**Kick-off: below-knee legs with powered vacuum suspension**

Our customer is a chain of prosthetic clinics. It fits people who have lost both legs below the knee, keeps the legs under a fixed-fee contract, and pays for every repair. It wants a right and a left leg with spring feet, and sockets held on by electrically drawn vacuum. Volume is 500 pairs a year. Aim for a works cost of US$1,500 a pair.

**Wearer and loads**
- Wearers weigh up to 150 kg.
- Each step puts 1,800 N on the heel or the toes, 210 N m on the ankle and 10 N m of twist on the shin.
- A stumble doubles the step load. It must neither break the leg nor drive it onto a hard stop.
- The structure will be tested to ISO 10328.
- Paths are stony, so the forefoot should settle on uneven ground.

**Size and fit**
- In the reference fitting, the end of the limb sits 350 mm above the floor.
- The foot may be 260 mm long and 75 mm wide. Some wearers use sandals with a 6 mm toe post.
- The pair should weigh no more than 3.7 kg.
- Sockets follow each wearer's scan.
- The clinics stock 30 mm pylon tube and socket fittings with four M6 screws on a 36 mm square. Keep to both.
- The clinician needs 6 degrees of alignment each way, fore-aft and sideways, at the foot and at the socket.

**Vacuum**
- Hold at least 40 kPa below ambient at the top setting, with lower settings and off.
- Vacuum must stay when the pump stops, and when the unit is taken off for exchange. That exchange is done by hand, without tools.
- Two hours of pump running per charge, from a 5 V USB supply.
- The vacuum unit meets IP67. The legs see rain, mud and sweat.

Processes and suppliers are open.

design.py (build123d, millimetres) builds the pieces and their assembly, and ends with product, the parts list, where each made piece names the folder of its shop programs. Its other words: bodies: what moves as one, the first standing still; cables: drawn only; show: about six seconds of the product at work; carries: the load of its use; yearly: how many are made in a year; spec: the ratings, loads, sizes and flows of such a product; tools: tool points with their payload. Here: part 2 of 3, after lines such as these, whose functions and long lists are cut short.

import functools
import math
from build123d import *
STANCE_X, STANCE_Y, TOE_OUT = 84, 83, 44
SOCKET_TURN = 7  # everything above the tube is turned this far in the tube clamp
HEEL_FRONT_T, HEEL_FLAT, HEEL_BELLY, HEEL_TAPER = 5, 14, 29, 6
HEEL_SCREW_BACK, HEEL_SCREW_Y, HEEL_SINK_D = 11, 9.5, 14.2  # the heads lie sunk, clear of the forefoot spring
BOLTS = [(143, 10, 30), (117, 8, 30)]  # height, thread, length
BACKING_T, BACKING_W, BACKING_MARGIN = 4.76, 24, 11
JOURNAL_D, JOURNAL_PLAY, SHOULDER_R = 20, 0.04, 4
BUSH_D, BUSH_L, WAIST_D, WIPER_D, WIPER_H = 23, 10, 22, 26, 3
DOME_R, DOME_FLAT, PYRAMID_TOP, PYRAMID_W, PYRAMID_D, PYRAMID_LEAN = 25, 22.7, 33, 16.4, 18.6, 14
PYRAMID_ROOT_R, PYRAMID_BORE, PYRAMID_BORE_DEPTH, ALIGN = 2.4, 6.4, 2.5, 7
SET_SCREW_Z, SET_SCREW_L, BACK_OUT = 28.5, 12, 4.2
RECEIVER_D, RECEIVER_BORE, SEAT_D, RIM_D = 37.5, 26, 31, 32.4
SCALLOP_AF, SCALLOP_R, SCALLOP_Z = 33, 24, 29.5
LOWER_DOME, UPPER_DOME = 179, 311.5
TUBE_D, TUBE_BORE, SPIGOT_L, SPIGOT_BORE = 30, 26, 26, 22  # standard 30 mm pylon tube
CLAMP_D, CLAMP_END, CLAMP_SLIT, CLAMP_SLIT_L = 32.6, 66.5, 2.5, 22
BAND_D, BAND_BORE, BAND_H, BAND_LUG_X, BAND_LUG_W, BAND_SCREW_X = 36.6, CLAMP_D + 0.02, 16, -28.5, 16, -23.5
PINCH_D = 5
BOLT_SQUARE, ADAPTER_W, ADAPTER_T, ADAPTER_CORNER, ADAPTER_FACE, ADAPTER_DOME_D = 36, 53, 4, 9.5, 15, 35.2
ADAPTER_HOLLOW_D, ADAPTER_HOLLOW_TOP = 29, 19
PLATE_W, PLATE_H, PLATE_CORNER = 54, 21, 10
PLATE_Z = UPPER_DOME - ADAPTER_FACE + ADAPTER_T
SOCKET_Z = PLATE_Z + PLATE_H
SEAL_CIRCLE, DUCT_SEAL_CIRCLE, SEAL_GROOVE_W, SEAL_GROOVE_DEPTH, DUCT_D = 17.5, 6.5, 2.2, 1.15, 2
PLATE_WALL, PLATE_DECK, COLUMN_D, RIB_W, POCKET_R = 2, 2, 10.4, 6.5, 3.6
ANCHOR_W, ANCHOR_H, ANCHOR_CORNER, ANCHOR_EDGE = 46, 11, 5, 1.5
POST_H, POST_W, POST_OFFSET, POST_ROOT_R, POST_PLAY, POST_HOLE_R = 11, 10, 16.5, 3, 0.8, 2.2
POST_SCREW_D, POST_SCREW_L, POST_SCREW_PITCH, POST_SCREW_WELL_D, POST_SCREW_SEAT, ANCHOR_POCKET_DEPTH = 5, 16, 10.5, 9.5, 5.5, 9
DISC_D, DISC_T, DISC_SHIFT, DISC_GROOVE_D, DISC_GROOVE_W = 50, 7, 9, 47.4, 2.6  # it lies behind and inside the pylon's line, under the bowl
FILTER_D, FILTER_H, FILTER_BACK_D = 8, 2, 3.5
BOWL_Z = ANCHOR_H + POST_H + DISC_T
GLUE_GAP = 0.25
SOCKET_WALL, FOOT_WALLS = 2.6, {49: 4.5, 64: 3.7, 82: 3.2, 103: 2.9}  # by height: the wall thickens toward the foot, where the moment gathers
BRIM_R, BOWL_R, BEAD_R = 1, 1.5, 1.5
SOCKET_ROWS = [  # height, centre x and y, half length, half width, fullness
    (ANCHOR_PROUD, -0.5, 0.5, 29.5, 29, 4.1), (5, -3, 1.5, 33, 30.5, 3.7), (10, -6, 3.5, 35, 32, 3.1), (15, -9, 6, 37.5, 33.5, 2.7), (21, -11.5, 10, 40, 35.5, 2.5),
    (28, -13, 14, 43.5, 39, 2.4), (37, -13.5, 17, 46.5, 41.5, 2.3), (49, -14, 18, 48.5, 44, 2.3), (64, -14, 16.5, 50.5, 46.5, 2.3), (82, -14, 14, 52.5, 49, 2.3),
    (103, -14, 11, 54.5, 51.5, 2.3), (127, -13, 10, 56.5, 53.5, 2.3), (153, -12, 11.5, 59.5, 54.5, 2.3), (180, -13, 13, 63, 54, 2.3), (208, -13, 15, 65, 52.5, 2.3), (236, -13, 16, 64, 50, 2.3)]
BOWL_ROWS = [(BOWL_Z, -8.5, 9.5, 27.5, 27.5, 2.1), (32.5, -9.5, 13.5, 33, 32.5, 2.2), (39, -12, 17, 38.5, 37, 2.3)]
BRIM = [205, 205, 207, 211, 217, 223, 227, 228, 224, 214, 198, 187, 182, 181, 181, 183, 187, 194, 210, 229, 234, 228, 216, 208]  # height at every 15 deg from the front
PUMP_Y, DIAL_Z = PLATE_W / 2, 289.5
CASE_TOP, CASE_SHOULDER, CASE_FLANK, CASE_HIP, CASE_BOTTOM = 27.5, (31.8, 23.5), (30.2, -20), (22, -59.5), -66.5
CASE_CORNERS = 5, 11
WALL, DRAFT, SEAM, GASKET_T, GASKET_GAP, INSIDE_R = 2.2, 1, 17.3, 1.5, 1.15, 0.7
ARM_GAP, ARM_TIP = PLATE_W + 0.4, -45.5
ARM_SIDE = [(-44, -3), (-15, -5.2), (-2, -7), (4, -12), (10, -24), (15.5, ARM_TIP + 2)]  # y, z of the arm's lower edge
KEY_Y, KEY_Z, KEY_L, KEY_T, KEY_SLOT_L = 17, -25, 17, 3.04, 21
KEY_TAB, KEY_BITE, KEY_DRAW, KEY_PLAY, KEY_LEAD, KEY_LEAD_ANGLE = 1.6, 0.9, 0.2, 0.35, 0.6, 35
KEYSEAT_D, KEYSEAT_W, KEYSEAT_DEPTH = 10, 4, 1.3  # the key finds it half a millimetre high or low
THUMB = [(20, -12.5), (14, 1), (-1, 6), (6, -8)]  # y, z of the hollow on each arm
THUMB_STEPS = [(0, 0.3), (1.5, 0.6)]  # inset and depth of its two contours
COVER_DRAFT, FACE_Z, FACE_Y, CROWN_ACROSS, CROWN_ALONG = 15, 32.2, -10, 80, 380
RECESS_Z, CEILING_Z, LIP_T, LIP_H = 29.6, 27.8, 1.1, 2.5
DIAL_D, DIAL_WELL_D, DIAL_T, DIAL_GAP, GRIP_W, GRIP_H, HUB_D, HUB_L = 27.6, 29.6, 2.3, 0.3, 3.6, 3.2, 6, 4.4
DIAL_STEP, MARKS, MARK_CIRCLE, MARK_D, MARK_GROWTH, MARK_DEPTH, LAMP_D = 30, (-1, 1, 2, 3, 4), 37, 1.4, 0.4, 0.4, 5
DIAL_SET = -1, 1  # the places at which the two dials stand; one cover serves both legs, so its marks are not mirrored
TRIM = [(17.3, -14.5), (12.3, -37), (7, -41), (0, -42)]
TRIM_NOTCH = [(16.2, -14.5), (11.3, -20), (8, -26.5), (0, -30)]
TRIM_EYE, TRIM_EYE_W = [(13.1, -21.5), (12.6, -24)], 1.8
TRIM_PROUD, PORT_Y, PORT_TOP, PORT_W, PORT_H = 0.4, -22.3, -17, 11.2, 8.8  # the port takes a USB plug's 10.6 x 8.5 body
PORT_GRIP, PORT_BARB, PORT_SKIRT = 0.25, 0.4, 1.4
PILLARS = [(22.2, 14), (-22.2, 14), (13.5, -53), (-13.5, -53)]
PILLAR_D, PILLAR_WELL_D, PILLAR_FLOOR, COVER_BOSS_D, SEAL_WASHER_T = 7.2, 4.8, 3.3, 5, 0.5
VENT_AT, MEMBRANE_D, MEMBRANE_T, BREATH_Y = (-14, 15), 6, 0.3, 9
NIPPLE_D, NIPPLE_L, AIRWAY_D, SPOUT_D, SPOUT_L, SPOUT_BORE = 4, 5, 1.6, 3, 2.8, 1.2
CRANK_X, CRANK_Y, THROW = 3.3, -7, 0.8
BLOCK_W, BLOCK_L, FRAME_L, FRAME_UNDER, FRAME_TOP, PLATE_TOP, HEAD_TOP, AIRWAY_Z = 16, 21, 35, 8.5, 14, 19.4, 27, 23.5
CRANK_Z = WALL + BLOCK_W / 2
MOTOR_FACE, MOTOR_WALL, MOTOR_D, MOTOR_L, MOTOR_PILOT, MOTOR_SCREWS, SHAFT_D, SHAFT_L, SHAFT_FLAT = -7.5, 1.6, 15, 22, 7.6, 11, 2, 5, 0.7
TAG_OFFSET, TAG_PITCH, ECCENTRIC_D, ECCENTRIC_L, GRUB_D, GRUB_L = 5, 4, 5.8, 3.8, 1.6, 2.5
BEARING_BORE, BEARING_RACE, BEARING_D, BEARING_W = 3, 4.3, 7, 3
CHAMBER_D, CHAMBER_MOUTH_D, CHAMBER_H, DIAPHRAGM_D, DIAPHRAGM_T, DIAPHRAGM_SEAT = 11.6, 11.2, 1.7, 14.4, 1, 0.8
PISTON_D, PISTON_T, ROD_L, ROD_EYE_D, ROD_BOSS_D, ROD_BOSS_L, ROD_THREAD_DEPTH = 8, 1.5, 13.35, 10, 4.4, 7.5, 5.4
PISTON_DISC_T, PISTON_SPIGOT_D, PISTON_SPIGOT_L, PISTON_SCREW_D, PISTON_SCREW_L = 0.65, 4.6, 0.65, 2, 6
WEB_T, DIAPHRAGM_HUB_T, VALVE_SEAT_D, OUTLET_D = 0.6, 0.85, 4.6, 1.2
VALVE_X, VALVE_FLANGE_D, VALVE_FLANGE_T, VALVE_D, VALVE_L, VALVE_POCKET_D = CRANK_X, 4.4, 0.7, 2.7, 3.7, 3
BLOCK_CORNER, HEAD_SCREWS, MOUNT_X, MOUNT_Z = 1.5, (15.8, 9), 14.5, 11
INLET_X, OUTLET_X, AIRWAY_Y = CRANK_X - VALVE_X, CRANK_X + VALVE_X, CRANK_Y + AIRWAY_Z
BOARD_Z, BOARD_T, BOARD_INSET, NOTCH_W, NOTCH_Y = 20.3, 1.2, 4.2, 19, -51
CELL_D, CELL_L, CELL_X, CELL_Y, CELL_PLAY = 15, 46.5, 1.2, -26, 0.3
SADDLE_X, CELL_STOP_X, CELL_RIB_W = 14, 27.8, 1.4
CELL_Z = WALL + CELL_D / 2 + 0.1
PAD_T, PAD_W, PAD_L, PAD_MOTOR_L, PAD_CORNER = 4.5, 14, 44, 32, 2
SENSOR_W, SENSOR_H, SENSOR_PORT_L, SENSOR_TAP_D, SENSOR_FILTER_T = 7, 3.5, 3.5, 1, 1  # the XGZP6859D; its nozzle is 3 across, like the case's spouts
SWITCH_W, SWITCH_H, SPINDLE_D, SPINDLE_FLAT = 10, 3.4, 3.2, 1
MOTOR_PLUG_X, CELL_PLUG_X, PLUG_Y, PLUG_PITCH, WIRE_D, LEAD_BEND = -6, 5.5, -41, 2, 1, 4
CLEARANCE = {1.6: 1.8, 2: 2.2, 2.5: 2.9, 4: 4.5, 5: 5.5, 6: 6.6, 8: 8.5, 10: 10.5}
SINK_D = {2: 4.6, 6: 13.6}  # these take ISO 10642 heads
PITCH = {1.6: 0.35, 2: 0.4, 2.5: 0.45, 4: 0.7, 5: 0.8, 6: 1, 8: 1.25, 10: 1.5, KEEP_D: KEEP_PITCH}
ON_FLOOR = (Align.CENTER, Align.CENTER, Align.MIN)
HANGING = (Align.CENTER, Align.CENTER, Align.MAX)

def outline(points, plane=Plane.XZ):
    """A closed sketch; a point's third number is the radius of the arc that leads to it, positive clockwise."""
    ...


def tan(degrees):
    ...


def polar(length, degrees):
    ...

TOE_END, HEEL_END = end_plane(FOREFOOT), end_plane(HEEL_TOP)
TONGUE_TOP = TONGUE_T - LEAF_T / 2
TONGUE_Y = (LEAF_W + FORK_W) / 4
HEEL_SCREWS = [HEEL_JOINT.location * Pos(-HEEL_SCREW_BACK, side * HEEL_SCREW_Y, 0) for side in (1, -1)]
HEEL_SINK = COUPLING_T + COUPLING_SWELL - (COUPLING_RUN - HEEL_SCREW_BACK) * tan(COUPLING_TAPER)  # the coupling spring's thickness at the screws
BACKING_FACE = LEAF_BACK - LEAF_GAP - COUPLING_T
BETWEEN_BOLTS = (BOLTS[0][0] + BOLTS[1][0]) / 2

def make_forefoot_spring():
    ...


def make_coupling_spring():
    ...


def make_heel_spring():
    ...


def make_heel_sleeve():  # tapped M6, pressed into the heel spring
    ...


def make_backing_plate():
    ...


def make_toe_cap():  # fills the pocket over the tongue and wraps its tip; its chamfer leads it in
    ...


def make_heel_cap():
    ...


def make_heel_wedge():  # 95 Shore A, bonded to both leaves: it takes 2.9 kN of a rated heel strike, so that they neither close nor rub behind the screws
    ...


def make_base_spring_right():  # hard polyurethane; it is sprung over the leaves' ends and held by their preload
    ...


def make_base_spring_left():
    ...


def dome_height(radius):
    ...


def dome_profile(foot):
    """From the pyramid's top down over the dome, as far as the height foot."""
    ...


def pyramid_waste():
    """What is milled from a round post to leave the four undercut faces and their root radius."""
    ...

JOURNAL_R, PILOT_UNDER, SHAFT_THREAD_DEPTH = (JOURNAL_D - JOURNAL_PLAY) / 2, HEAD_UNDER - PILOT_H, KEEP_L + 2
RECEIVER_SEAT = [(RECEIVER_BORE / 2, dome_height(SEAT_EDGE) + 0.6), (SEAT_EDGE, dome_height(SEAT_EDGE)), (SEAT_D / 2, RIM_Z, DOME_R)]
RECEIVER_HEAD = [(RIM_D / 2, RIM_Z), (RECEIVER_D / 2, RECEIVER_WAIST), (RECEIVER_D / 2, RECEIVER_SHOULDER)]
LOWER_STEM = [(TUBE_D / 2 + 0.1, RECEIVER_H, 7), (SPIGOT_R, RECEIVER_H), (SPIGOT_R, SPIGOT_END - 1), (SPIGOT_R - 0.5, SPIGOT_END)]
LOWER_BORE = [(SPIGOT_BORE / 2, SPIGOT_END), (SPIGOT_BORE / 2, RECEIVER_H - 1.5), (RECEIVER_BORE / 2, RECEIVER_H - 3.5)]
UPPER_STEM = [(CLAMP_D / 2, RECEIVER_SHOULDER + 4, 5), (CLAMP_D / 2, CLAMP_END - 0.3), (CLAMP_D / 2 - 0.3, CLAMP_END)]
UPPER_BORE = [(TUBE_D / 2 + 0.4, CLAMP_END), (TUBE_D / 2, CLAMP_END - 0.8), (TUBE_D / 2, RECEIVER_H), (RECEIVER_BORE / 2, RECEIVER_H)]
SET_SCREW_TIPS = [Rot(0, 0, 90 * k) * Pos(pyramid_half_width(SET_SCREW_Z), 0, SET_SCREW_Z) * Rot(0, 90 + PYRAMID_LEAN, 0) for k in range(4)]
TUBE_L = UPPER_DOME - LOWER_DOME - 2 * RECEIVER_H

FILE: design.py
def receiver(stem, bore):
    with BuildPart() as body:
        revolve(outline(RECEIVER_SEAT + RECEIVER_HEAD + stem + bore), Axis.Z)
        with Locations((0, 0, SCALLOP_Z)), PolarLocations(SCALLOP_AF / 2 + SCALLOP_R, 4, 45):
            Sphere(SCALLOP_R, mode=Mode.SUBTRACT)
        with Locations(*SET_SCREW_TIPS):
            Cylinder(4, RECEIVER_D / 2, align=ON_FLOOR, mode=Mode.SUBTRACT)
    return body.part


def make_tube_receiver():
    return receiver(LOWER_STEM, LOWER_BORE)


def make_clamp_receiver():
    with BuildPart() as body:
        add(receiver(UPPER_STEM, UPPER_BORE))
        with BuildSketch(Plane.YZ):  # the slit
            with Locations((0, CLAMP_END)):
                SlotOverall(2 * CLAMP_SLIT_L, CLAMP_SLIT, rotation=90)
        extrude(amount=-CLAMP_D, mode=Mode.SUBTRACT)
    return body.part


TUBE_R = TUBE_D / 2 - 0.02
TUBE = [(TUBE_BORE / 2 + 0.3, 0), (TUBE_R - 0.3, 0), (TUBE_R, 0.3), (TUBE_R, TUBE_L - 0.5), (TUBE_R - 0.5, TUBE_L), (TUBE_BORE / 2 + 0.3, TUBE_L), (TUBE_BORE / 2, TUBE_L - 0.3), (TUBE_BORE / 2, 0.3)]


def make_pylon_tube():
    with BuildPart() as tube:
        revolve(outline(TUBE), Axis.Z)
    return tube.part


def band_outline():
    with BuildSketch() as band:
        Circle(BAND_D / 2)
        Rectangle(-BAND_LUG_X, BAND_LUG_W, align=(Align.MAX, Align.CENTER))
        fillet(band.vertices().group_by(Axis.X)[1], 3.5)
        fillet(band.vertices().group_by(Axis.X)[0], 1)
    return band.sketch


def make_clamp_band():
    with BuildPart() as band:
        extrude(band_outline(), amount=BAND_H / 2, both=True)
        Cylinder(BAND_BORE / 2, BAND_H, mode=Mode.SUBTRACT)
        Box(BAND_D, CLAMP_SLIT, BAND_H, align=(Align.MAX, Align.CENTER, Align.CENTER), mode=Mode.SUBTRACT)
        for side, hole in (1, CLEARANCE[PINCH_D]), (-1, PINCH_D):
            with Locations(Pos(BAND_SCREW_X, 0, 0) * Rot(-90 * side, 0, 0)):
                Cylinder(hole / 2, BAND_LUG_W, align=ON_FLOOR, mode=Mode.SUBTRACT)
    return band.part


ADAPTER_DOME = [*dome_profile(dome_height(ADAPTER_DOME_D / 2)), (ADAPTER_DOME_D / 2, ADAPTER_FACE)]


def make_socket_adapter():
    with BuildPart() as adapter:
        with BuildSketch(Plane.XY.offset(ADAPTER_FACE)):
            RectangleRounded(ADAPTER_W, ADAPTER_W, ADAPTER_CORNER)
        extrude(amount=-ADAPTER_T)
        revolve(outline([(0, PYRAMID_TOP), *ADAPTER_DOME, (0, ADAPTER_FACE)]), Axis.Z)
        add(pyramid_waste(), mode=Mode.SUBTRACT)
        under = ADAPTER_FACE - ADAPTER_T
        revolve(outline([(0, under), (ADAPTER_HOLLOW_D / 2, under), (ADAPTER_HOLLOW_D / 2, under + 2.5), (6, ADAPTER_HOLLOW_TOP, -20), (0, ADAPTER_HOLLOW_TOP)]), Axis.Z, mode=Mode.SUBTRACT)
        with Locations((0, 0, PYRAMID_TOP)):
            Hole(PYRAMID_BORE / 2, PYRAMID_BORE_DEPTH)
        with Locations((0, 0, ADAPTER_FACE)), GridLocations(BOLT_SQUARE, BOLT_SQUARE, 2, 2):
            CounterSinkHole(CLEARANCE[6] / 2, SINK_D[6] / 2, ADAPTER_T + 1, 90)
    return adapter.part


# ---------------------------------------------------------------- pump plate and socket

PORT_Z = DIAL_Z + AIRWAY_Y - PLATE_Z
PORT_BORE, PORT_DEPTH, PORT_SEAL_D, PORT_SEAL_W = NIPPLE_D + 0.1, NIPPLE_L + 0.5, 5.55, 1.4
KEEPER_D, KEEPER_T = 7, 1.2
KEYSEAT = (PLATE_W / 2 - KEYSEAT_DEPTH + KEYSEAT_D / 2, PUMP_Y + KEY_Z - KEY_DRAW, DIAL_Z + KEY_Y - PLATE_Z)


def plate_pocket():
    """What is milled out of the pump plate from below, round the screws' columns and the duct's rib."""
    inside = PLATE_W - 2 * PLATE_WALL
    with BuildSketch() as pocket:
        Rectangle(inside, inside)
        for turn in range(0, 360, 90):
            column = (Rot(0, 0, turn) * Pos(BOLT_SQUARE / 2 - COLUMN_D / 2, BOLT_SQUARE / 2 - COLUMN_D / 2)).position
            with Locations(Pos(column) * Rot(0, 0, turn)):
                RectangleRounded(inside, inside, COLUMN_D / 2, align=(Align.MIN, Align.MIN), mode=Mode.SUBTRACT)
        SlotCenterPoint((0, inside / 2), (0, 0), RIB_W, mode=Mode.SUBTRACT)
        fillet(pocket.vertices().filter_by(lambda corner: max(abs(corner.X), abs(corner.Y)) > inside / 2 - 0.01), POCKET_R)
    return pocket.sketch


def make_pump_plate():  # its own check valve keeps the socket's vacuum while the pump is off the leg
    with BuildPart() as plate:
        with BuildSketch():
            RectangleRounded(PLATE_W, PLATE_W, PLATE_CORNER)
        extrude(amount=PLATE_H)
        extrude(plate_pocket(), amount=PLATE_H - PLATE_DECK, dir=(0, 0, 1), mode=Mode.SUBTRACT)
        with Locations((0, 0, PLATE_H)):
            with GridLocations(BOLT_SQUARE, BOLT_SQUARE, 2, 2):
                Hole(CLEARANCE[6] / 2)
            CounterBoreHole(VALVE_POCKET_D / 2, VALVE_SEAT_D / 2, VALVE_SEAT_DEPTH, PLATE_H - PORT_Z + DUCT_D / 2 + 0.5)
        with BuildSketch(Plane.XY.offset(PLATE_H)):
            Circle((SEAL_CIRCLE + SEAL_GROOVE_W) / 2)
            Circle((SEAL_CIRCLE - SEAL_GROOVE_W) / 2, mode=Mode.SUBTRACT)
        extrude(amount=-SEAL_GROOVE_DEPTH, mode=Mode.SUBTRACT)
        with Locations(Pos(0, PLATE_W / 2, PORT_Z) * Rot(-90, 0, 0)):
            CounterBoreHole(PORT_BORE / 2, PORT_SEAL_D / 2, KEEPER_T + PORT_SEAL_W, PORT_DEPTH)
            CounterBoreHole(DUCT_D / 2, KEEPER_D / 2, KEEPER_T, PLATE_W / 2)
        x, y, z = KEYSEAT
        with Locations((x, y, z), (-x, y, z)):
            Cylinder(KEYSEAT_D / 2, KEYSEAT_W, mode=Mode.SUBTRACT)
    return plate.part


KEEPER = [(PORT_BORE / 2 + 0.4, KEEPER_T), (KEEPER_D / 2 + 0.02, KEEPER_T), (KEEPER_D / 2 + 0.02, 0.3), (KEEPER_D / 2 - 0.15, 0), (PORT_BORE / 2, 0), (PORT_BORE / 2, KEEPER_T - 0.4)]


def make_seal_keeper():  # pressed in over the nipple seal, which it shuts in
    with BuildPart() as keeper:
        revolve(outline(KEEPER), Axis.Z)
    return keeper.part


POSTS = PolarLocations(POST_OFFSET, 2, 90, 180).locations  # on the inner side and behind
POST_SCREWS = [post * Pos(0, side * POST_SCREW_PITCH / 2) for post in POSTS for side in (1, -1)]
ANCHOR_POCKETS = [Rot(0, 0, 180) * place for place in POST_SCREWS]
POST_THREAD_DEPTH = POST_SCREW_SEAT + POST_SCREW_L - ANCHOR_H + 1.5
DISC_CENTRE = Vector(-DISC_SHIFT, DISC_SHIFT)


def post_outlines(play=0.0):
    """Two long posts for the screws, joined round the corner by a rib under the plate's widest overhang, and a round post for the duct."""
    end = POST_SCREW_PITCH / 2
    with BuildSketch() as posts:
        with BuildLine() as middle:
            FilletPolyline((end, POST_OFFSET), (-POST_OFFSET, POST_OFFSET), (-POST_OFFSET, -end), radius=POST_OFFSET - end)
        SlotArc(middle.wire(), POST_W + 2 * play)
        Circle(POST_W / 2 + play)
    return posts.sketch


def anchor_block(play=0.0):
    with BuildPart() as block:
        with BuildSketch():
            RectangleRounded(ANCHOR_W + 2 * play, ANCHOR_W + 2 * play, ANCHOR_CORNER + play)
        extrude(amount=ANCHOR_H)
        fillet(block.faces().sort_by(Axis.Z)[-1].edges(), ANCHOR_EDGE)
    return block.part


def make_socket_anchor():
    with BuildPart() as anchor:
        add(anchor_block())
        Hole(DUCT_D / 2)
        with GridLocations(BOLT_SQUARE, BOLT_SQUARE, 2, 2):
            Hole(3)
        with Locations(*[place * Rot(180, 0, 0) for place in POST_SCREWS]):
            CounterBoreHole(CLEARANCE[POST_SCREW_D] / 2, POST_SCREW_WELL_D / 2, POST_SCREW_SEAT)
        with Locations(*ANCHOR_POCKETS):
            Hole(POST_SCREW_WELL_D / 2, ANCHOR_POCKET_DEPTH)
        with BuildSketch(Plane.XY.offset(ANCHOR_H)):
            Circle((DUCT_SEAL_CIRCLE + SEAL_GROOVE_W) / 2)
            Circle((DUCT_SEAL_CIRCLE - SEAL_GROOVE_W) / 2, mode=Mode.SUBTRACT)
        extrude(amount=-SEAL_GROOVE_DEPTH, mode=Mode.SUBTRACT)
    return anchor.part


def make_anchor_plate():  # lies flush in the socket's bowl; the O-ring in its rim seals sideways, so the load takes none of its squeeze
    with BuildPart() as disc:
        with Locations(DISC_CENTRE):
            Cylinder(DISC_D / 2, DISC_T, align=ON_FLOOR)
        chamfer(disc.edges().group_by(Axis.Z)[-1], 0.3)
        with BuildSketch(Plane.XY.offset(DISC_T / 2)):
            with Locations(DISC_CENTRE):
                Circle(DISC_D / 2)
                Circle(DISC_GROOVE_D / 2, mode=Mode.SUBTRACT)
        extrude(amount=DISC_GROOVE_W / 2, both=True, mode=Mode.SUBTRACT)
        extrude(post_outlines(), amount=-POST_H)
        underside = disc.faces().filter_by(Plane.XY).filter_by_position(Axis.Z, -0.1, 0.1)[0]
        fillet([edge for wire in underside.inner_wires() for edge in wire.edges()], POST_ROOT_R)
        with Locations((0, 0, DISC_T)):
            CounterBoreHole(FILTER_BACK_D / 2, FILTER_D / 2, FILTER_H)
        with Locations((0, 0, -POST_H)), Locations(*POST_SCREWS):
            Hole(POST_SCREW_D / 2, POST_THREAD_DEPTH)
            Hole((POST_SCREW_D - PITCH[POST_SCREW_D]) / 2, POST_THREAD_DEPTH + 1.5)
    return disc.part


def limb_section(z, x, y, half_length, half_width, fullness):
    """A level section of the socket: an ellipse at fullness 2, squarer above."""
    points = []
    for k in range(24):
        c, s = polar(1, 180 + 15 * k)
        reach = (abs(c) ** fullness + abs(s) ** fullness) ** (-1 / fullness)
        points.append((x + half_length * c * reach, y + half_width * s * reach))
    with BuildSketch(Plane.XY.offset(z)) as section:
        with BuildLine():
            add(Edge.make_spline([Vector(point) for point in points], periodic=True, parameters=list(range(25))))
        make_face()
    return section.sketch


def brim_face():
    """The wavy ring along which the socket is trimmed: low at the kneecap and the hollow of the knee, high at the sides."""
    _, x, y, *_ = SOCKET_ROWS[-2]
    step = 360 / len(BRIM)
    rims = [[Vector(x, y, height) + Vector(polar(radius, step * k)) for k, height in enumerate(BRIM)] for radius in (30, 85)]
    return Face.make_surface_from_curves(*[Edge.make_spline(rim, periodic=True, parameters=list(range(len(BRIM) + 1))) for rim in rims])


@functools.cache
def make_socket_right():
    lining = BOWL_ROWS + [(z + 1, x, y, *[half - FOOT_WALLS.get(z, SOCKET_WALL) for half in halves], n) for z, x, y, *halves, n in SOCKET_ROWS if z > BOWL_ROWS[-1][0]]
    with BuildPart() as socket:
        loft([limb_section(*row) for row in SOCKET_ROWS])
        fillet(socket.faces().sort_by(Axis.Z)[0].edges(), BEAD_R)
        loft([limb_section(*row) for row in lining], mode=Mode.SUBTRACT)
        fillet(socket.faces().filter_by(Plane.XY).sort_by(Axis.Z)[1].edges(), BOWL_R)
        extrude(brim_face(), amount=80, dir=(0, 0, 1), mode=Mode.SUBTRACT)
        fillet([edge for wire in socket.faces().sort_by(Axis.Z)[-1].wires() for edge in wire.edges()], BRIM_R)
        add(anchor_block(GLUE_GAP), mode=Mode.SUBTRACT)
        with Locations(DISC_CENTRE + (0, 0, ANCHOR_H + POST_H - GLUE_GAP)):
            Cylinder(DISC_D / 2 + GLUE_GAP, 2 * DISC_T, align=ON_FLOOR, mode=Mode.SUBTRACT)
        with Locations(DISC_CENTRE + (0, 0, BOWL_Z)):  # the O-ring's lead-in
            Cone(DISC_D / 2 + GLUE_GAP, DISC_D / 2 + GLUE_GAP + 0.5, 1, align=HANGING, mode=Mode.SUBTRACT)
        extrude(post_outlines(POST_PLAY), amount=BOWL_Z, mode=Mode.SUBTRACT)
        bed = socket.faces().filter_by(Plane.XY).filter_by_position(Axis.Z, ANCHOR_H + 1, BOWL_Z - 1)[0]
        fillet([edge for wire in bed.inner_wires() for edge in wire.edges()], POST_HOLE_R)  # clear of the posts' roots
    return socket.part


def make_socket_left():
    with BuildPart() as socket:
        add(make_socket_right())
        mirror(about=Plane.YZ, mode=Mode.REPLACE)
    return socket.part


# ---------------------------------------------------------------- pump case

def case_outline(z=0.0, inset=0.0):
    """The shield shape at the seam, drawn at the height z."""
    def other(point):
        return -point[0], point[1]

    with BuildSketch() as shield:
        with BuildLine():
            ThreePointArc(CASE_SHOULDER, (0, CASE_TOP), other(CASE_SHOULDER))
            ThreePointArc(other(CASE_SHOULDER), other(CASE_FLANK), other(CASE_HIP))
            ThreePointArc(other(CASE_HIP), (0, CASE_BOTTOM), CASE_HIP)
            ThreePointArc(CASE_HIP, CASE_FLANK, CASE_SHOULDER)
        make_face()
        if inset:
            offset(amount=-inset, kind=Kind.INTERSECTION)
        fillet(shield.vertices().group_by(Axis.Y)[-1], max(CASE_CORNERS[0] - inset, 0.8))
        fillet(shield.vertices().group_by(Axis.Y)[0], CASE_CORNERS[1] - inset)
    return Pos(0, 0, z) * shield.sketch


def case_prism(z0, inset0, z1, inset1):
    with BuildPart() as prism:
        loft([case_outline(z0, inset0), case_outline(z1, inset1)], ruled=True)
    return prism.part


def case_room():
    with BuildPart() as room:
        add(case_prism(WALL, WALL + (SEAM - WALL) * tan(DRAFT), SEAM, WALL))
        fillet(room.faces().sort_by(Axis.Z)[0].edges(), INSIDE_R)
    return room.part


KEY_ROOT = ARM_GAP / 2 + 0.4
KEY_SHOULDER, KEY_SLOT_FLOOR, KEY_OUT = KEY_ROOT + KEY_TAB, ARM_GAP / 2 + 3, CASE_SHOULDER[0] - 0.7


def key_slot(side, length=8):
    """The window that holds a key, and its round-ended mouth."""
    with BuildPart() as slot:
        with BuildSketch(Plane.YZ.offset(side * ARM_GAP / 2)):
            with Locations((KEY_Y, KEY_Z)):
                Rectangle(KEY_T + KEY_PLAY, KEY_L + 0.2)
        extrude(amount=side * length)
        with BuildSketch(Plane.YZ.offset(side * KEY_SLOT_FLOOR)):
            with Locations((KEY_Y, KEY_Z)):
                SlotOverall(KEY_SLOT_L, KEY_T + KEY_PLAY, rotation=90)
        extrude(amount=side * length)
    return slot.part


def key_channel(side):
    """Room for a key's tabs, inside the arm; it runs out at the arm's tip."""
    end = KEY_Z + KEY_L / 2 + KEY_TAB + 0.3
    with BuildPart() as channel:
        for z in end, ARM_TIP:
            grow = (end - z) * tan(DRAFT / 2)
            with BuildSketch(Plane.XY.offset(z)):
                with Locations((side * ARM_GAP / 2, KEY_Y)):
                    Rectangle(2 * (KEY_SHOULDER - ARM_GAP / 2 + grow), KEY_T + KEY_PLAY + 0.02 + 2 * grow)
        loft(ruled=True)
    return channel.part


def thumb_prism(side, length=8, inset=0.0):
    with BuildPart() as prism:
        with BuildSketch(Plane.YZ.offset(side * KEY_SLOT_FLOOR)) as hollow:
            Polygon(THUMB, align=None)
            fillet(hollow.vertices(), 2)
            if inset:
                offset(amount=-inset)
        extrude(amount=length, dir=(side, 0, 0))
    return prism.part


def case_stock(inset=0.0):
    return case_prism(ARM_TIP, inset + (SEAM - ARM_TIP) * tan(DRAFT), SEAM, inset)

@functools.cache
def make_pump_case():
    half, splay = ARM_GAP / 2, -ARM_TIP * tan(DRAFT / 2)
    with BuildPart() as case:
        add(case_stock())
        for inset, depth in THUMB_STEPS:
            add([thumb_prism(side, inset=inset) - case_stock(depth) for side in (1, -1)], mode=Mode.SUBTRACT)
        with BuildSketch(Plane.YZ) as side:  # the two arms, seen from the side
            Polygon((-75, SEAM), (-75, 0), (-56, 0), *ARM_SIDE, (18, ARM_TIP + 0.2), (23.5, ARM_TIP + 0.2), (30, -20), (30, SEAM), align=None)
            fillet(side.vertices().filter_by(lambda corner: -10 < corner.X < 12 and corner.Y < 0), 15)
        extrude(amount=50, both=True, mode=Mode.INTERSECT)
        for z, grow in (0, 0), (ARM_TIP, splay):  # room for the plate and the pylon between them
            with BuildSketch(Plane.XY.offset(z)):
                Polygon([(side * (x + grow), y) for side in (1, -1) for x, y in [(half, 40), (half, -8), (22.8, -40), (15, -70)][::side]], align=None)
        loft(ruled=True, mode=Mode.SUBTRACT)
        add(case_room(), mode=Mode.SUBTRACT)
        for side in 1, -1:
            add([key_channel(side), key_slot(side)], mode=Mode.SUBTRACT)
        lean = BOARD_Z * tan(DRAFT / 2)
        with Locations(*PILLARS):
            Cone(PILLAR_D / 2 + lean, PILLAR_D / 2, BOARD_Z, align=ON_FLOOR)
            Cone(PILLAR_WELL_D / 2 + lean, PILLAR_WELL_D / 2, BOARD_Z - PILLAR_FLOOR, align=ON_FLOOR, mode=Mode.SUBTRACT)
            Hole(1.25, BOARD_Z)
        with BuildSketch(Plane.XY.offset(WALL)):  # two saddles for the cell, and a stop at each of its ends
            with Locations((0, CELL_Y)):
                Rectangle(2 * CELL_STOP_X, CELL_RIB_W)
                with Locations((CELL_X, 0)):
                    Rectangle(CELL_L + CELL_PLAY, CELL_D, mode=Mode.SUBTRACT)
                with GridLocations(2 * SADDLE_X, 0, 2, 1):
                    Rectangle(CELL_RIB_W, CELL_D + 4)
        extrude(amount=CELL_D / 2 - 0.5, taper=DRAFT)
        with Locations(Pos(0, CELL_Y, CELL_Z) * Rot(0, 90, 0)):
            Cylinder(CELL_D / 2, 2 * SADDLE_X + 4, mode=Mode.SUBTRACT)
        with Locations((INLET_X, AIRWAY_Y)):
            Cylinder(NIPPLE_D / 2, NIPPLE_L, align=HANGING)
        chamfer(case.edges().filter_by(GeomType.CIRCLE).filter_by(lambda edge: abs(edge.center().Z + NIPPLE_L) < 1e-3), 0.5)
        with Locations((INLET_X, AIRWAY_Y, WALL), (OUTLET_X, AIRWAY_Y, WALL)):  # the pump head plugs on these spouts
            Cylinder(SPOUT_D / 2, SPOUT_L, align=ON_FLOOR)
        chamfer(case.edges().filter_by(GeomType.CIRCLE).filter_by(lambda edge: abs(edge.center().Z - WALL - SPOUT_L) < 1e-3 and edge.radius < SPOUT_D), 0.3)
        with Locations((INLET_X, AIRWAY_Y, WALL), (OUTLET_X, AIRWAY_Y, WALL), (*VENT_AT, WALL)):
            Cylinder(SPOUT_BORE / 2, SPOUT_L, align=ON_FLOOR, mode=Mode.SUBTRACT)
            Cylinder(AIRWAY_D / 2, WALL + NIPPLE_L, align=HANGING, mode=Mode.SUBTRACT)
        with BuildSketch():  # exhaust and vent breathe down these grooves, behind the plate
            for x, y in (OUTLET_X, AIRWAY_Y), VENT_AT:
                SlotCenterPoint((x, (y + BREATH_Y) / 2), (x, y), 2.4)
        extrude(amount=0.8, mode=Mode.SUBTRACT)
        with Locations(*[(CRANK_X + side * MOUNT_X, CRANK_Y + MOUNT_Z) for side in (1, -1)]):
            Hole(CLEARANCE[2.5] / 2, WALL + 1)
    return case.part


def make_case_gasket():
    with BuildPart() as gasket:
        extrude(case_outline(0, 0.2), amount=GASKET_T)
        extrude(case_outline(0, WALL), amount=GASKET_T, mode=Mode.SUBTRACT)
    return gasket.part


def crown(lift=0.0):
    """The barrel whose skin is the pump's face."""
    with BuildPart() as barrel:
        axis_z, along = FACE_Z - CROWN_ACROSS, CROWN_ALONG + lift
        edge = FACE_Z + lift - along + math.sqrt(along ** 2 - 70 ** 2)
        section = [(FACE_Y - 70, axis_z), (FACE_Y - 70, edge), (FACE_Y + 70, edge, along), (FACE_Y + 70, axis_z)]
        revolve(outline(section, Plane.YZ).rotate(Axis((0, 0, axis_z), (0, 1, 0)), -40), Axis((0, 0, axis_z), (0, 1, 0)), 80)
    return barrel.part


def mirrored(half):
    return half + [(-x, y) for x, y in half[-2::-1]]


def trim_outline():
    with BuildSketch() as trim:
        with BuildLine():
            for half in TRIM, TRIM_NOTCH:
                points = mirrored(half)
                Line(points[0], points[1])
                ThreePointArc(points[1], points[2], points[3])
                ThreePointArc(points[3], points[4], points[5])
                Line(points[5], points[6])
            Line(TRIM[0], TRIM_NOTCH[0])
            Line(mirrored(TRIM)[-1], mirrored(TRIM_NOTCH)[-1])
        make_face()
    return trim.sketch


def port_outline(play=0.0):
    """What the notch of the trim holds, below the dial."""
    with BuildSketch() as port:
        with BuildLine():
            points = mirrored([(TRIM_NOTCH[1][0], PORT_TOP), *TRIM_NOTCH[1:]])
            Polyline(points[5], points[6], points[0], points[1])
            ThreePointArc(points[1], points[2], points[3])
            ThreePointArc(points[3], points[4], points[5])
        make_face()
        offset(amount=play, kind=Kind.INTERSECTION)
    return port.sketch


def port_hole(z, grow=0.0):
    with BuildSketch(Plane.XY.offset(z)) as hole:
        with Locations((0, PORT_Y)):
            RectangleRounded(PORT_W + 2 * grow, PORT_H + 2 * grow, 1.5 + grow)
    return hole.sketch


COVER_Z = SEAM + GASKET_GAP
DIAL_SEAL_D, DIAL_SEAL_DEPTH, DIAL_BOSS_D, DIAL_BOSS_Z = 8.3, 1.8, 11.5, 26


def cover_room():
    with BuildPart() as room:
        add(case_prism(COVER_Z, WALL, CEILING_Z, WALL + (CEILING_Z - COVER_Z) * tan(COVER_DRAFT)))
        add(crown(-WALL), mode=Mode.INTERSECT)
    return room.part


@functools.cache
def make_pump_cover():
    with BuildPart() as cover:
        add(case_prism(COVER_Z, 0, FACE_Z + 1, (FACE_Z + 1 - COVER_Z) * tan(COVER_DRAFT)))
        add(crown(), mode=Mode.INTERSECT)
        fillet(cover.faces().sort_by(Axis.Z)[-1].edges(), 1.5)
        add(cover_room(), mode=Mode.SUBTRACT)
        lip_top = COVER_Z + 6.5
        with BuildPart():  # the lip that locates it in the case
            add(case_prism(COVER_Z - LIP_H, WALL + 0.15, COVER_Z + 2, WALL + 0.05))
            add(case_prism(COVER_Z + 1.5, WALL + 0.1, lip_top, WALL + 0.2))
            add(case_prism(COVER_Z - LIP_H, WALL + LIP_T, lip_top, WALL + LIP_T + 0.15), mode=Mode.SUBTRACT)
        with Locations(*[(x, y, BOARD_Z + BOARD_T) for x, y in PILLARS]):
            Cone(COVER_BOSS_D / 2, COVER_BOSS_D / 2 + 0.1, 5.8, align=ON_FLOOR)
            Cone(0.93, 0.87, 5.1, align=ON_FLOOR, mode=Mode.SUBTRACT)
        with Locations((0, 0, DIAL_BOSS_Z)):
            Cylinder(DIAL_BOSS_D / 2, RECESS_Z - DIAL_BOSS_Z, align=ON_FLOOR)
        with BuildSketch(Plane.XY.offset(RECESS_Z)):
            add(trim_outline())
            offset(amount=0.15)
            add(port_outline(0.05))
            Circle(DIAL_WELL_D / 2)
        extrude(amount=5, mode=Mode.SUBTRACT)
        with Locations((0, 0, RECESS_Z)):
            CounterBoreHole(HUB_D / 2 + 0.15, DIAL_SEAL_D / 2, DIAL_SEAL_DEPTH, 5)
            with Locations((0, MARK_CIRCLE / 2)):
                Hole(LAMP_D / 2, 5)
        extrude(port_hole(RECESS_Z), amount=-3, taper=DRAFT, mode=Mode.SUBTRACT)
        for step in MARKS:
            y, x = polar(MARK_CIRCLE / 2, step * DIAL_STEP)
            with Locations((x, y, face_height(x, y) - MARK_DEPTH)):
                Cylinder((MARK_D + MARK_GROWTH * abs(step)) / 2, 2, align=ON_FLOOR, mode=Mode.SUBTRACT)
    return cover.part


def face_height(x, y):
    return FACE_Z - x ** 2 / (2 * CROWN_ACROSS) - (y - FACE_Y) ** 2 / (2 * CROWN_ALONG)


def make_face_trim():
    with BuildPart() as trim:
        extrude(trim_outline(), amount=5, dir=(0, 0, 1))
        with Locations((0, 0, -RECESS_Z)):
            add(crown(TRIM_PROUD), mode=Mode.INTERSECT)
        with BuildSketch():
            SlotArc(Line(*TRIM_EYE, mode=Mode.PRIVATE), TRIM_EYE_W)
            mirror(about=Plane.YZ)
        extrude(amount=5, dir=(0, 0, 1), mode=Mode.SUBTRACT)
    return trim.part


def make_port_cover():  # its skirt seals the charging port, and the barb catches under the cover's wall
    with BuildPart() as flap:
        extrude(port_outline(-0.2), amount=5, dir=(0, 0, 1))
        with Locations((0, 0, -RECESS_Z)):
            add(crown(), mode=Mode.INTERSECT)
        depth, barb = RECESS_Z - CEILING_Z + 0.15, PORT_GRIP + PORT_BARB
        extrude(port_hole(0, PORT_GRIP), amount=-depth)
        loft([port_hole(-depth, barb), port_hole(-depth - 0.3, barb), port_hole(-depth - 1.2, -0.2)], ruled=True)
        extrude(port_hole(0, PORT_GRIP - PORT_SKIRT), amount=-depth - 2, mode=Mode.SUBTRACT)
        with Locations((0, TRIM_NOTCH[-1][1], 1.2)):  # for a fingernail
            Cylinder(2, 3, align=ON_FLOOR, mode=Mode.SUBTRACT)
    return flap.part


def spindle_outline(grow=0.0):
    with BuildSketch() as flat:
        Circle(SPINDLE_D / 2 + grow)
        with Locations((0, SPINDLE_FLAT + grow)):
            Rectangle(SPINDLE_D + 1, SPINDLE_D, align=(Align.CENTER, Align.MIN), mode=Mode.SUBTRACT)
    return flat.sketch


def make_dial():
    with BuildPart() as dial:
        revolve(outline([(0, -HUB_L), (HUB_D / 2 - 0.5, -HUB_L), (HUB_D / 2, 0.8 - HUB_L), (HUB_D / 2, 0), (DIAL_D / 2, 0), (DIAL_D / 2 - 0.1, DIAL_T - 0.9),
                         (DIAL_D / 2 - 1, DIAL_T - 0.3), (0, DIAL_T, -280)]), Axis.Z)
        with BuildPart() as grip:
            with BuildSketch(Plane.XY.offset(1)):
                SlotOverall(DIAL_D - 1, GRIP_W + 0.6, rotation=90)
            extrude(amount=DIAL_T + GRIP_H, taper=8)
            extrude(outline([(-DIAL_D / 2, 0), (-DIAL_D / 2, DIAL_T + 0.4), (DIAL_D / 2, DIAL_T + 0.4, 35), (DIAL_D / 2, 0)], Plane.YZ), amount=GRIP_W, both=True, mode=Mode.INTERSECT)
        with Locations((0, DIAL_D / 2 - 4, DIAL_T + 0.6)):  # the pointer
            Box(1, 7, GRIP_H, align=ON_FLOOR, mode=Mode.SUBTRACT)
        extrude(Pos(0, 0, -HUB_L) * spindle_outline(-0.04), amount=HUB_L + 0.6, mode=Mode.SUBTRACT)
    return dial.part


def keyseat_wall(x):
    return x, math.sqrt((KEYSEAT_D / 2) ** 2 - (KEYSEAT[0] - x) ** 2)


KEY_TIP, KEY_FLANK, KEY_END = keyseat_wall(PLATE_W / 2 - KEY_BITE), keyseat_wall(KEY_ROOT), KEY_L / 2 + KEY_TAB
KEY = [(KEY_ROOT, -KEY_END), (KEY_SHOULDER, -KEY_END), (KEY_SHOULDER, -KEY_L / 2), (KEY_OUT - 1, -KEY_L / 2), (KEY_OUT, 1 - KEY_L / 2, -1), (KEY_OUT, KEY_L / 2 - 1), (KEY_OUT - 1, KEY_L / 2, -1),
       (KEY_SHOULDER, KEY_L / 2), (KEY_SHOULDER, KEY_END), (KEY_ROOT, KEY_END), KEY_FLANK, (*KEY_TIP, -KEYSEAT_D / 2), (KEY_TIP[0], KEY_TIP[1] - 1), (KEY_ROOT, 2 - KEY_L / 2)]


def make_latch_key():  # it goes in from inside as far as its tabs; its ramp spreads the arm, its flank draws the case against the plate, and some 30 to 50 N pull the pump off
    with BuildPart() as key:
        extrude(outline(KEY, Plane.XY), amount=KEY_T / 2, both=True)
        nose, face = KEY_TIP[0], KEY_T / 2
        for side in 1, -1:  # the nose's lead-in across the thickness
            lead = [(nose, face - KEY_LEAD), (nose + KEY_LEAD / tan(KEY_LEAD_ANGLE), face), (nose, face)]
            extrude(outline([(x, side * z) for x, z in lead]), amount=KEY_L, both=True, mode=Mode.SUBTRACT)
    return key.part


# ---------------------------------------------------------------- pump mechanism

FRAME = [(-FRAME_L / 2, FRAME_TOP), (-FRAME_L / 2, FRAME_UNDER), (MOTOR_FACE, FRAME_UNDER), (MOTOR_FACE, -BLOCK_W / 2), (MOTOR_FACE + MOTOR_WALL, -BLOCK_W / 2),
         (MOTOR_FACE + MOTOR_WALL, FRAME_UNDER), (FRAME_L / 2, FRAME_UNDER), (FRAME_L / 2, FRAME_TOP)]
MOUNT_DEPTH, HEAD_THREAD_DEPTH = 8, 3.7


def make_pump_frame():
    with BuildPart() as frame:
        extrude(outline(FRAME), amount=BLOCK_W / 2, both=True)
        with Locations((0, 0, FRAME_TOP)):
            CounterBoreHole(CHAMBER_D / 2, DIAPHRAGM_D / 2, DIAPHRAGM_SEAT, FRAME_TOP - FRAME_UNDER)
            with GridLocations(*HEAD_SCREWS, 2, 2):
                Hole(1, HEAD_THREAD_DEPTH)
                Hole(0.8, HEAD_THREAD_DEPTH + 0.7)
        with BuildSketch(Plane.YZ.offset(MOTOR_FACE)):
            Circle(MOTOR_PILOT / 2)
            with GridLocations(MOTOR_SCREWS, 0, 2, 1):
                Circle(CLEARANCE[1.6] / 2)
        extrude(amount=MOTOR_WALL, mode=Mode.SUBTRACT)
        with Locations(*[Pos(side * MOUNT_X, BLOCK_W / 2, MOUNT_Z) * Rot(-90, 0, 0) for side in (1, -1)]):
            Hole(1.25, MOUNT_DEPTH)
    return frame.part


PIN_END, ECCENTRIC_FACE = BEARING_W / 2 + 0.3, -BEARING_W / 2 - 0.4
ECCENTRIC_BACK = ECCENTRIC_FACE - ECCENTRIC_L
ECCENTRIC = [(BEARING_BORE / 2 - 0.3, PIN_END), (BEARING_BORE / 2 + 0.003, PIN_END - 0.3), (BEARING_BORE / 2 + 0.003, -BEARING_W / 2), (BEARING_RACE / 2, -BEARING_W / 2),
             (BEARING_RACE / 2, ECCENTRIC_FACE), (ECCENTRIC_D / 2, ECCENTRIC_FACE), (ECCENTRIC_D / 2, ECCENTRIC_BACK)]
ECCENTRIC_BORE_DEPTH = MOTOR_FACE + SHAFT_L - ECCENTRIC_BACK
GRUB = Pos(SHAFT_FLAT - THROW, 0, ECCENTRIC_FACE - ECCENTRIC_L / 2) * Rot(0, 90, 0)  # the set screw's tip


def make_eccentric():  # it slips on the motor's shaft as far as its bore's floor, and a set screw bears on the flat
    with BuildPart() as eccentric:
        revolve(outline([(0, PIN_END), *ECCENTRIC, (0, ECCENTRIC_BACK)]), Axis.Z)
        with Locations((-THROW, 0, ECCENTRIC_BACK)):
            Hole(SHAFT_D / 2, ECCENTRIC_BORE_DEPTH)
        with Locations(GRUB * Pos(0, 0, -SHAFT_FLAT)):
            Cylinder(GRUB_D / 2, ECCENTRIC_D, align=ON_FLOOR, mode=Mode.SUBTRACT)
    return eccentric.part


def make_pump_rod():
    with BuildPart() as rod:
        with BuildSketch(Plane.YZ):
            Circle(ROD_EYE_D / 2)
            Rectangle(3, ROD_L - 1, align=(Align.CENTER, Align.MIN))
            Circle(BEARING_D / 2 + 0.06, mode=Mode.SUBTRACT)  # the bearing is bonded in
        extrude(amount=BEARING_W / 2, both=True)
        with Locations((0, 0, ROD_L)):
            Cylinder(PISTON_D / 2, PISTON_T, align=HANGING)
            Cylinder(ROD_BOSS_D / 2, ROD_BOSS_L, align=HANGING)
            Hole(PISTON_SCREW_D / 2, ROD_THREAD_DEPTH)
            Hole((PISTON_SCREW_D - PITCH[PISTON_SCREW_D]) / 2, ROD_THREAD_DEPTH + 0.7)
    return rod.part


PISTON_DISC_TOP = PISTON_SPIGOT_L + PISTON_DISC_T
PISTON_DISC_RIM = [(PISTON_D / 2 - 0.3, PISTON_DISC_TOP), (PISTON_D / 2, PISTON_DISC_TOP - 0.3), (PISTON_D / 2, PISTON_SPIGOT_L)]


def make_piston_disc():  # clamps the diaphragm on the rod and pulls its whole middle down; the spigot limits the squeeze to a quarter
    with BuildPart() as disc:
        revolve(outline([(0, 0), (0, PISTON_DISC_TOP), *PISTON_DISC_RIM, (PISTON_SPIGOT_D / 2, PISTON_SPIGOT_L), (PISTON_SPIGOT_D / 2, 0)]), Axis.Z)
        with Locations((0, 0, PISTON_DISC_TOP)):
            CounterSinkHole(CLEARANCE[PISTON_SCREW_D] / 2, SINK_D[PISTON_SCREW_D] / 2, 2 * PISTON_DISC_TOP, 90)
    return disc.part


def make_diaphragm():  # 40 Shore A, drawn at the bottom of its stroke; its thin web asks 2 N at the top
    rim, centre = FRAME_TOP - DIAPHRAGM_SEAT, ROD_L - THROW
    section = [(PISTON_SPIGOT_D / 2, centre), (PISTON_D / 2, centre), (CHAMBER_MOUTH_D / 2, rim + DIAPHRAGM_T - WEB_T),
               (CHAMBER_D / 2, rim), (DIAPHRAGM_D / 2 - 0.15, rim), (DIAPHRAGM_D / 2 - 0.15, rim + DIAPHRAGM_T), (CHAMBER_MOUTH_D / 2, rim + DIAPHRAGM_T),
               (PISTON_D / 2 + 0.3, centre + DIAPHRAGM_HUB_T), (PISTON_SPIGOT_D / 2, centre + DIAPHRAGM_HUB_T)]
    with BuildPart() as diaphragm:
        revolve(outline([(r, z - rim) for r, z in section]), Axis.Z)
    return diaphragm.part


VALVE_PLATE_T, HEAD_T, VALVE_SEAT_DEPTH = PLATE_TOP - FRAME_TOP, HEAD_TOP - PLATE_TOP, VALVE_FLANGE_T - 0.15
HEAD_SEAL_D, HEAD_SEAL_DEPTH, HEAD_POCKET_DEPTH = 4.6, 1.3, 5.2
HEAD_PORT_D, HEAD_PORT_DEPTH, SENSOR_BORE, SENSOR_BORE_DEPTH = SPOUT_D + 0.1, SPOUT_L + 0.2, SPOUT_D + 0.2, SENSOR_PORT_L + SENSOR_FILTER_T + 0.2
SENSOR_SINK = SENSOR_H + 0.2 - (BOARD_Z - WALL - BLOCK_W)


def pump_block(thickness):
    with BuildPart() as block:
        with BuildSketch():
            RectangleRounded(BLOCK_L, BLOCK_W, BLOCK_CORNER)
            with GridLocations(*HEAD_SCREWS, 2, 2):
                Circle(CLEARANCE[2] / 2, mode=Mode.SUBTRACT)
        extrude(amount=thickness)
    return block.part


def make_valve_plate():
    with BuildPart() as plate:
        add(pump_block(VALVE_PLATE_T))
        Cone(CHAMBER_MOUTH_D / 2, CHAMBER_MOUTH_D / 2 - CHAMBER_H, CHAMBER_H, align=ON_FLOOR, mode=Mode.SUBTRACT)
        for side, bore in (-1, VALVE_POCKET_D), (1, OUTLET_D):
            with Locations((side * VALVE_X, 0, VALVE_PLATE_T)):
                CounterBoreHole(bore / 2, VALVE_SEAT_D / 2, VALVE_SEAT_DEPTH)
    return plate.part


def make_pump_head():  # the sensor reads the inlet through a water-repellent filter that lets no sweat pass
    level = AIRWAY_Z - PLATE_TOP
    with BuildPart() as head:
        add(pump_block(HEAD_T))
        for side, bore in (-1, AIRWAY_D), (1, VALVE_POCKET_D):
            with Locations((side * VALVE_X, 0, 0)):
                Hole(bore / 2, HEAD_POCKET_DEPTH)
        with Locations(Pos(0, BLOCK_W / 2, level) * Rot(-90, 0, 0)), GridLocations(2 * VALVE_X, 0, 2, 1):
            CounterBoreHole(HEAD_PORT_D / 2, HEAD_SEAL_D / 2, HEAD_SEAL_DEPTH, HEAD_PORT_DEPTH)
            Hole(AIRWAY_D / 2, BLOCK_W / 2)
        with Locations(Pos(-VALVE_X, SENSOR_SINK - BLOCK_W / 2, level) * Rot(90, 0, 0)):
            Box(SENSOR_W + 0.4, 2 * HEAD_T, SENSOR_SINK, align=ON_FLOOR, mode=Mode.SUBTRACT)
            CounterBoreHole(SENSOR_BORE / 2, HEAD_SEAL_D / 2, HEAD_SEAL_DEPTH, SENSOR_BORE_DEPTH)
            Hole(SENSOR_TAP_D / 2, BLOCK_W / 2 - SENSOR_SINK)
    return head.part


def board_outline():
    with BuildSketch() as board:
        add(case_outline(0, BOARD_INSET))
        with Locations((0, NOTCH_Y)):  # the leads come round here
            RectangleRounded(NOTCH_W, 30, 2, align=(Align.CENTER, Align.MAX), mode=Mode.SUBTRACT)
    return board.sketch


def make_control_board():
    with BuildPart() as board:
        extrude(board_outline(), amount=BOARD_T)
        with Locations(*PILLARS):
            Hole(1.25)
    return board.part


PAD = [(0, 0), (PAD_L, 0), (PAD_L, PAD_W), (PAD_W, PAD_W), (PAD_W, PAD_MOTOR_L), (0, PAD_MOTOR_L)]


def make_foam_pad():  # squeezed by a third, it holds the cell down from end to end; its other arm quiets the motor
    with BuildPart() as pad:
        with BuildSketch() as arms:
            Polygon(PAD, align=None)
            fillet(arms.vertices(), PAD_CORNER)
        extrude(amount=PAD_T)
    return pad.part


# ---------------------------------------------------------------- bought parts

def screw_shank(d, length):
    return [(d / 2, 0), (d / 2, 0.1 * d - length), (0.4 * d, -length), (0, -length)]


def screw(profile, key=0.0, depth=0.0):
    """A turned outline with a hexagon socket in its top."""
    with BuildPart() as part:
        revolve(outline(profile), Axis.Z)
        if key:
            with BuildSketch(Plane.XY.offset(profile[0][1])):
                RegularPolygon(key / 2, 6, major_radius=False)
            extrude(amount=-depth, mode=Mode.SUBTRACT)
    return part.part


def cap_screw(d, length, head, key):
    return screw([(0, d), (head / 2 - 0.1 * d, d), (head / 2, 0.9 * d), (head / 2, 0), *screw_shank(d, length)], key, 0.55 * d)


def countersunk_screw(d, length, key):
    return screw([(0, 0), (1.12 * d, 0), (d / 2, -0.62 * d), *screw_shank(d, length)[1:]], key, 0.44 * d)


def pan_screw(d, length, head, height):
    with BuildPart() as part:
        revolve(outline([(0, height), (0.3 * head, height), (head / 2, 0.45 * height), (head / 2, 0), *screw_shank(d, length)]), Axis.Z)
        with Locations((0, 0, height)):
            for turn in 0, 90:
                Box(0.5 * head, 0.12 * head, height, rotation=(0, 0, turn), mode=Mode.SUBTRACT)
    return part.part


def hex_bolt(d, length, across, height):
    with BuildPart() as bolt:
        with BuildSketch():
            RegularPolygon(across / 2, 6, major_radius=False)
        extrude(amount=height)
        revolve(outline([(0, height), (across / 2, height), (0.6 * across, height - 0.07 * across), (0.6 * across, 0), (0, 0)]), Axis.Z, mode=Mode.INTERSECT)
        revolve(outline([(0, 0), *screw_shank(d, length)]), Axis.Z)
    return bolt.part


def ring(bore, outside, height):
    with BuildPart() as part:
        Cylinder(outside / 2, height, align=ON_FLOOR)
        if bore:
            Hole(bore / 2)
    return part.part


def o_ring(bore, cord):
    with BuildPart() as part:
        Torus((bore + cord) / 2, cord / 2)
    return part.part


def make_guide_bush():
    bore, seat = JOURNAL_D / 2 + 0.01, BUSH_D / 2 + 0.02
    return screw([(bore + 0.3, BUSH_L), (seat - 0.3, BUSH_L), (seat, BUSH_L - 0.6), (seat, 0.6), (seat - 0.3, 0), (bore + 0.3, 0), (bore, 0.3), (bore, BUSH_L - 0.3)])


def make_wiper():
    return screw([(JOURNAL_D / 2 + 1, 0), (WIPER_D / 2 + 0.1, 0), (WIPER_D / 2 + 0.1, WIPER_H - 0.5), (JOURNAL_D / 2 + 1, WIPER_H - 0.5), (JOURNAL_R, WIPER_H - 1), (JOURNAL_R, WIPER_H - 1.6)])


def make_duckbill_valve():  # air passes from the flange to the tip
    with BuildPart() as valve:
        revolve(outline([(0.8, -VALVE_FLANGE_T), (VALVE_FLANGE_D / 2, -VALVE_FLANGE_T), (VALVE_FLANGE_D / 2, 0), (VALVE_D / 2, 0), (VALVE_D / 2, VALVE_L - 2.4),
                         (0.75, VALVE_L - VALVE_FLANGE_T), (0.4, VALVE_L - VALVE_FLANGE_T), (0.8, VALVE_L - 2.4)]), Axis.Z)
    return valve.part


def make_motor():
    with BuildPart() as motor:
        Cylinder(MOTOR_D / 2, MOTOR_L, align=HANGING)
        Cylinder(MOTOR_PILOT / 2 - 0.03, 1.5, align=ON_FLOOR)
        Hole(SHAFT_D / 2 + 0.02, MOTOR_L - 2)
        with GridLocations(0, MOTOR_SCREWS, 1, 2):
            Hole(0.8, 3)
        with Locations((TAG_OFFSET, 0, -MOTOR_L)), GridLocations(0, TAG_PITCH, 1, 2):  # solder tags
            Box(1.5, 0.4, 1.5, align=HANGING)
    return motor.part


def make_motor_rotor():
    shaft = SHAFT_D / 2 - 0.01
    with BuildPart() as rotor:
        add(screw([(0, SHAFT_L), (shaft - 0.2, SHAFT_L), (shaft, SHAFT_L - 0.2), (shaft, 2.1 - MOTOR_L), (0, 2.1 - MOTOR_L)]))
        with Locations((SHAFT_FLAT, 0, SHAFT_L)):
            Box(SHAFT_D, SHAFT_D, SHAFT_L - 2, align=(Align.MIN, Align.CENTER, Align.MAX), mode=Mode.SUBTRACT)
    return rotor.part


def make_selector():
    with BuildPart() as switch:
        Box(SWITCH_W, SWITCH_W, SWITCH_H, align=ON_FLOOR)
        with Locations((0, 0, SWITCH_H)):
            Hole(SPINDLE_D / 2 + 0.03, SWITCH_H - 0.8)
    return switch.part


def make_selector_spindle():
    with BuildPart() as spindle:
        with Locations((0, 0, 0.8)):
            Cylinder(SPINDLE_D / 2, SWITCH_H - 0.6, align=ON_FLOOR)
        extrude(Pos(0, 0, SWITCH_H) * spindle_outline(), amount=RECESS_Z + DIAL_GAP + 0.6 - BOARD_Z - BOARD_T - SWITCH_H)
    return spindle.part


def make_pressure_sensor():
    with BuildPart() as sensor:
        Box(SENSOR_W, SENSOR_W, SENSOR_H, align=HANGING)
        Cylinder(SPOUT_D / 2, SENSOR_H + SENSOR_PORT_L, align=HANGING)
        with Locations((0, 0, -SENSOR_H - SENSOR_PORT_L)):
            Hole(0.5, SENSOR_PORT_L)
    return sensor.part


def make_charging_socket():  # USB micro-B
    with BuildPart() as socket:
        with BuildSketch():
            RectangleRounded(7.8, 2.9, 0.6)
        extrude(amount=5.6)
        with Locations((0, 0, 5.6)):
            Box(6.9, 1.85, 7, mode=Mode.SUBTRACT)
        with Locations((0, 0.3, 1)):
            Box(5, 0.6, 3.8, align=ON_FLOOR)
    return socket.part


def lead_plug(ways, grip=0.04):  # JST PH, with its key on top
    with BuildPart() as plug:
        with Locations((0, 1.5, 0.8)):
            Box(PLUG_PITCH * ways + 1.8 + grip, 6.9, 3.6, align=(Align.CENTER, Align.MAX, Align.MIN))
            Box(1.6, 6.9, 4.5, align=(Align.CENTER, Align.MAX, Align.MIN))
    return plug.part


def lead_socket(ways):
    with BuildPart() as socket:
        Box(PLUG_PITCH * ways + 3.9, 6, 5.5, align=ON_FLOOR)
        add(lead_plug(ways, grip=0), mode=Mode.SUBTRACT)
    return socket.part


# ---------------------------------------------------------------- places

LEGS = [Pos(-STANCE_X, STANCE_Y) * Rot(0, 0, 180 + TOE_OUT), Pos(STANCE_X, -STANCE_Y) * Rot(0, 0, -TOE_OUT)]  # right, left
CLAMPS = [leg * Rot(0, 0, turn) for leg, turn in zip(LEGS, (-SOCKET_TURN, SOCKET_TURN))]
TOPS = [CLAMPS[0], CLAMPS[1] * Rot(0, 0, 180)]  # +y points to the inner side on both
ANCHORS = [top * Pos(0, 0, SOCKET_Z) * Rot(0, 0, turn) for top, turn in zip(TOPS, (0, -90))]  # one anchor and one plate serve both sides
LOWER_DOMES = [leg * Pos(0, 0, LOWER_DOME) for leg in LEGS]
UPPER_DOMES = [clamp * Pos(0, 0, UPPER_DOME) * Rot(180, 0, 0) for clamp in CLAMPS]
BANDS = [clamp * Pos(0, 0, UPPER_DOME - CLAMP_END + BAND_H / 2) for clamp in CLAMPS]
PUMPS = [top * Plane((0, PUMP_Y, DIAL_Z), x_dir=(-1, 0, 0), z_dir=(0, 1, 0)).location for top in TOPS]
CRANKS = [pump * Pos(CRANK_X, CRANK_Y, CRANK_Z) * Rot(-90, 0, 0) for pump in PUMPS]
BOARDS = [pump * Pos(0, 0, BOARD_Z + BOARD_T) for pump in PUMPS]
DIALS = [Rot(0, 0, -step * DIAL_STEP) for step in DIAL_SET]
ALONG_X, REARWARD = Rot(0, 90, 0), Plane((0, 0, 0), x_dir=(0, 1, 0), z_dir=(-1, 0, 0)).location
SQUARE, HEAD_HOLES = GridLocations(BOLT_SQUARE, BOLT_SQUARE, 2, 2).locations, GridLocations(*HEAD_SCREWS, 2, 2).locations
WASHERS = {10: (10.5, 20, 2), 8: (8.4, 16, 1.6)}
BOTH = (1, -1)
CASE_SEATS = [Pos(x, y, BOARD_Z - PILLAR_FLOOR) * Rot(180, 0, 0) for x, y in PILLARS]
SENSOR_SEAT = Pos(INLET_X, AIRWAY_Y, WALL + BLOCK_W - SENSOR_SINK)
FRAME_SEATS = [Pos(side * MOUNT_X, CRANK_Z, MOUNT_Z) * Rot(-90, 0, 0) for side in BOTH]


def copies(piece, frames, *places):
    """The piece at each of the places, on the right leg and then on the left."""
    return [frame * place * piece for frame in frames for place in places or [Pos()]]


def bolt_place(bolt, on_washer):
    height, thread, _ = bolt
    return Pos(BACKING_FACE - BACKING_T - on_washer * WASHERS[thread][2], 0, height) * REARWARD


if __name__ == "__main__":
    set_screw = screw([(0, 0), *screw_shank(8, SET_SCREW_L)], 4, 4.7)
    set_screw_places = [tip * Pos(0, 0, SET_SCREW_L) for tip in SET_SCREW_TIPS]
    dial, spindle = make_dial(), make_selector_spindle()
    assembly = Compound(children=[
        LEGS[0] * make_base_spring_right(),  # Base spring right-1
        LEGS[1] * make_base_spring_left(),  # Base spring left-1
        *copies(make_forefoot_spring(), LEGS),  # Forefoot spring
        *copies(make_coupling_spring(), LEGS),  # Coupling spring
        *copies(make_heel_spring(), LEGS),  # Heel spring
        *copies(make_toe_cap(), LEGS, *[TOE_END.location * Pos(0, side * TONGUE_Y, TONGUE_TOP) for side in BOTH]),  # Toe cap
        *copies(make_heel_cap(), LEGS, HEEL_END.location),  # Heel cap
        *copies(make_heel_wedge(), LEGS),  # Heel wedge
        *copies(countersunk_screw(6, 12, 4), LEGS, *[place * Pos(0, 0, HEEL_SINK - (HEEL_SINK_D - SINK_D[6]) / 2 - 0.08) for place in HEEL_SCREWS]),  # Heel screw
        *copies(make_heel_sleeve(), LEGS, *[place * Pos(0, 0, -HEEL_FRONT_T) for place in HEEL_SCREWS]),  # Heel sleeve
        *copies(make_backing_plate(), LEGS, Pos(BACKING_FACE, 0, BETWEEN_BOLTS) * REARWARD * Rot(0, 0, 180)),  # Backing plate
        *copies(ring(*WASHERS[10]), LEGS, bolt_place(BOLTS[0], False)),  # Upper washer
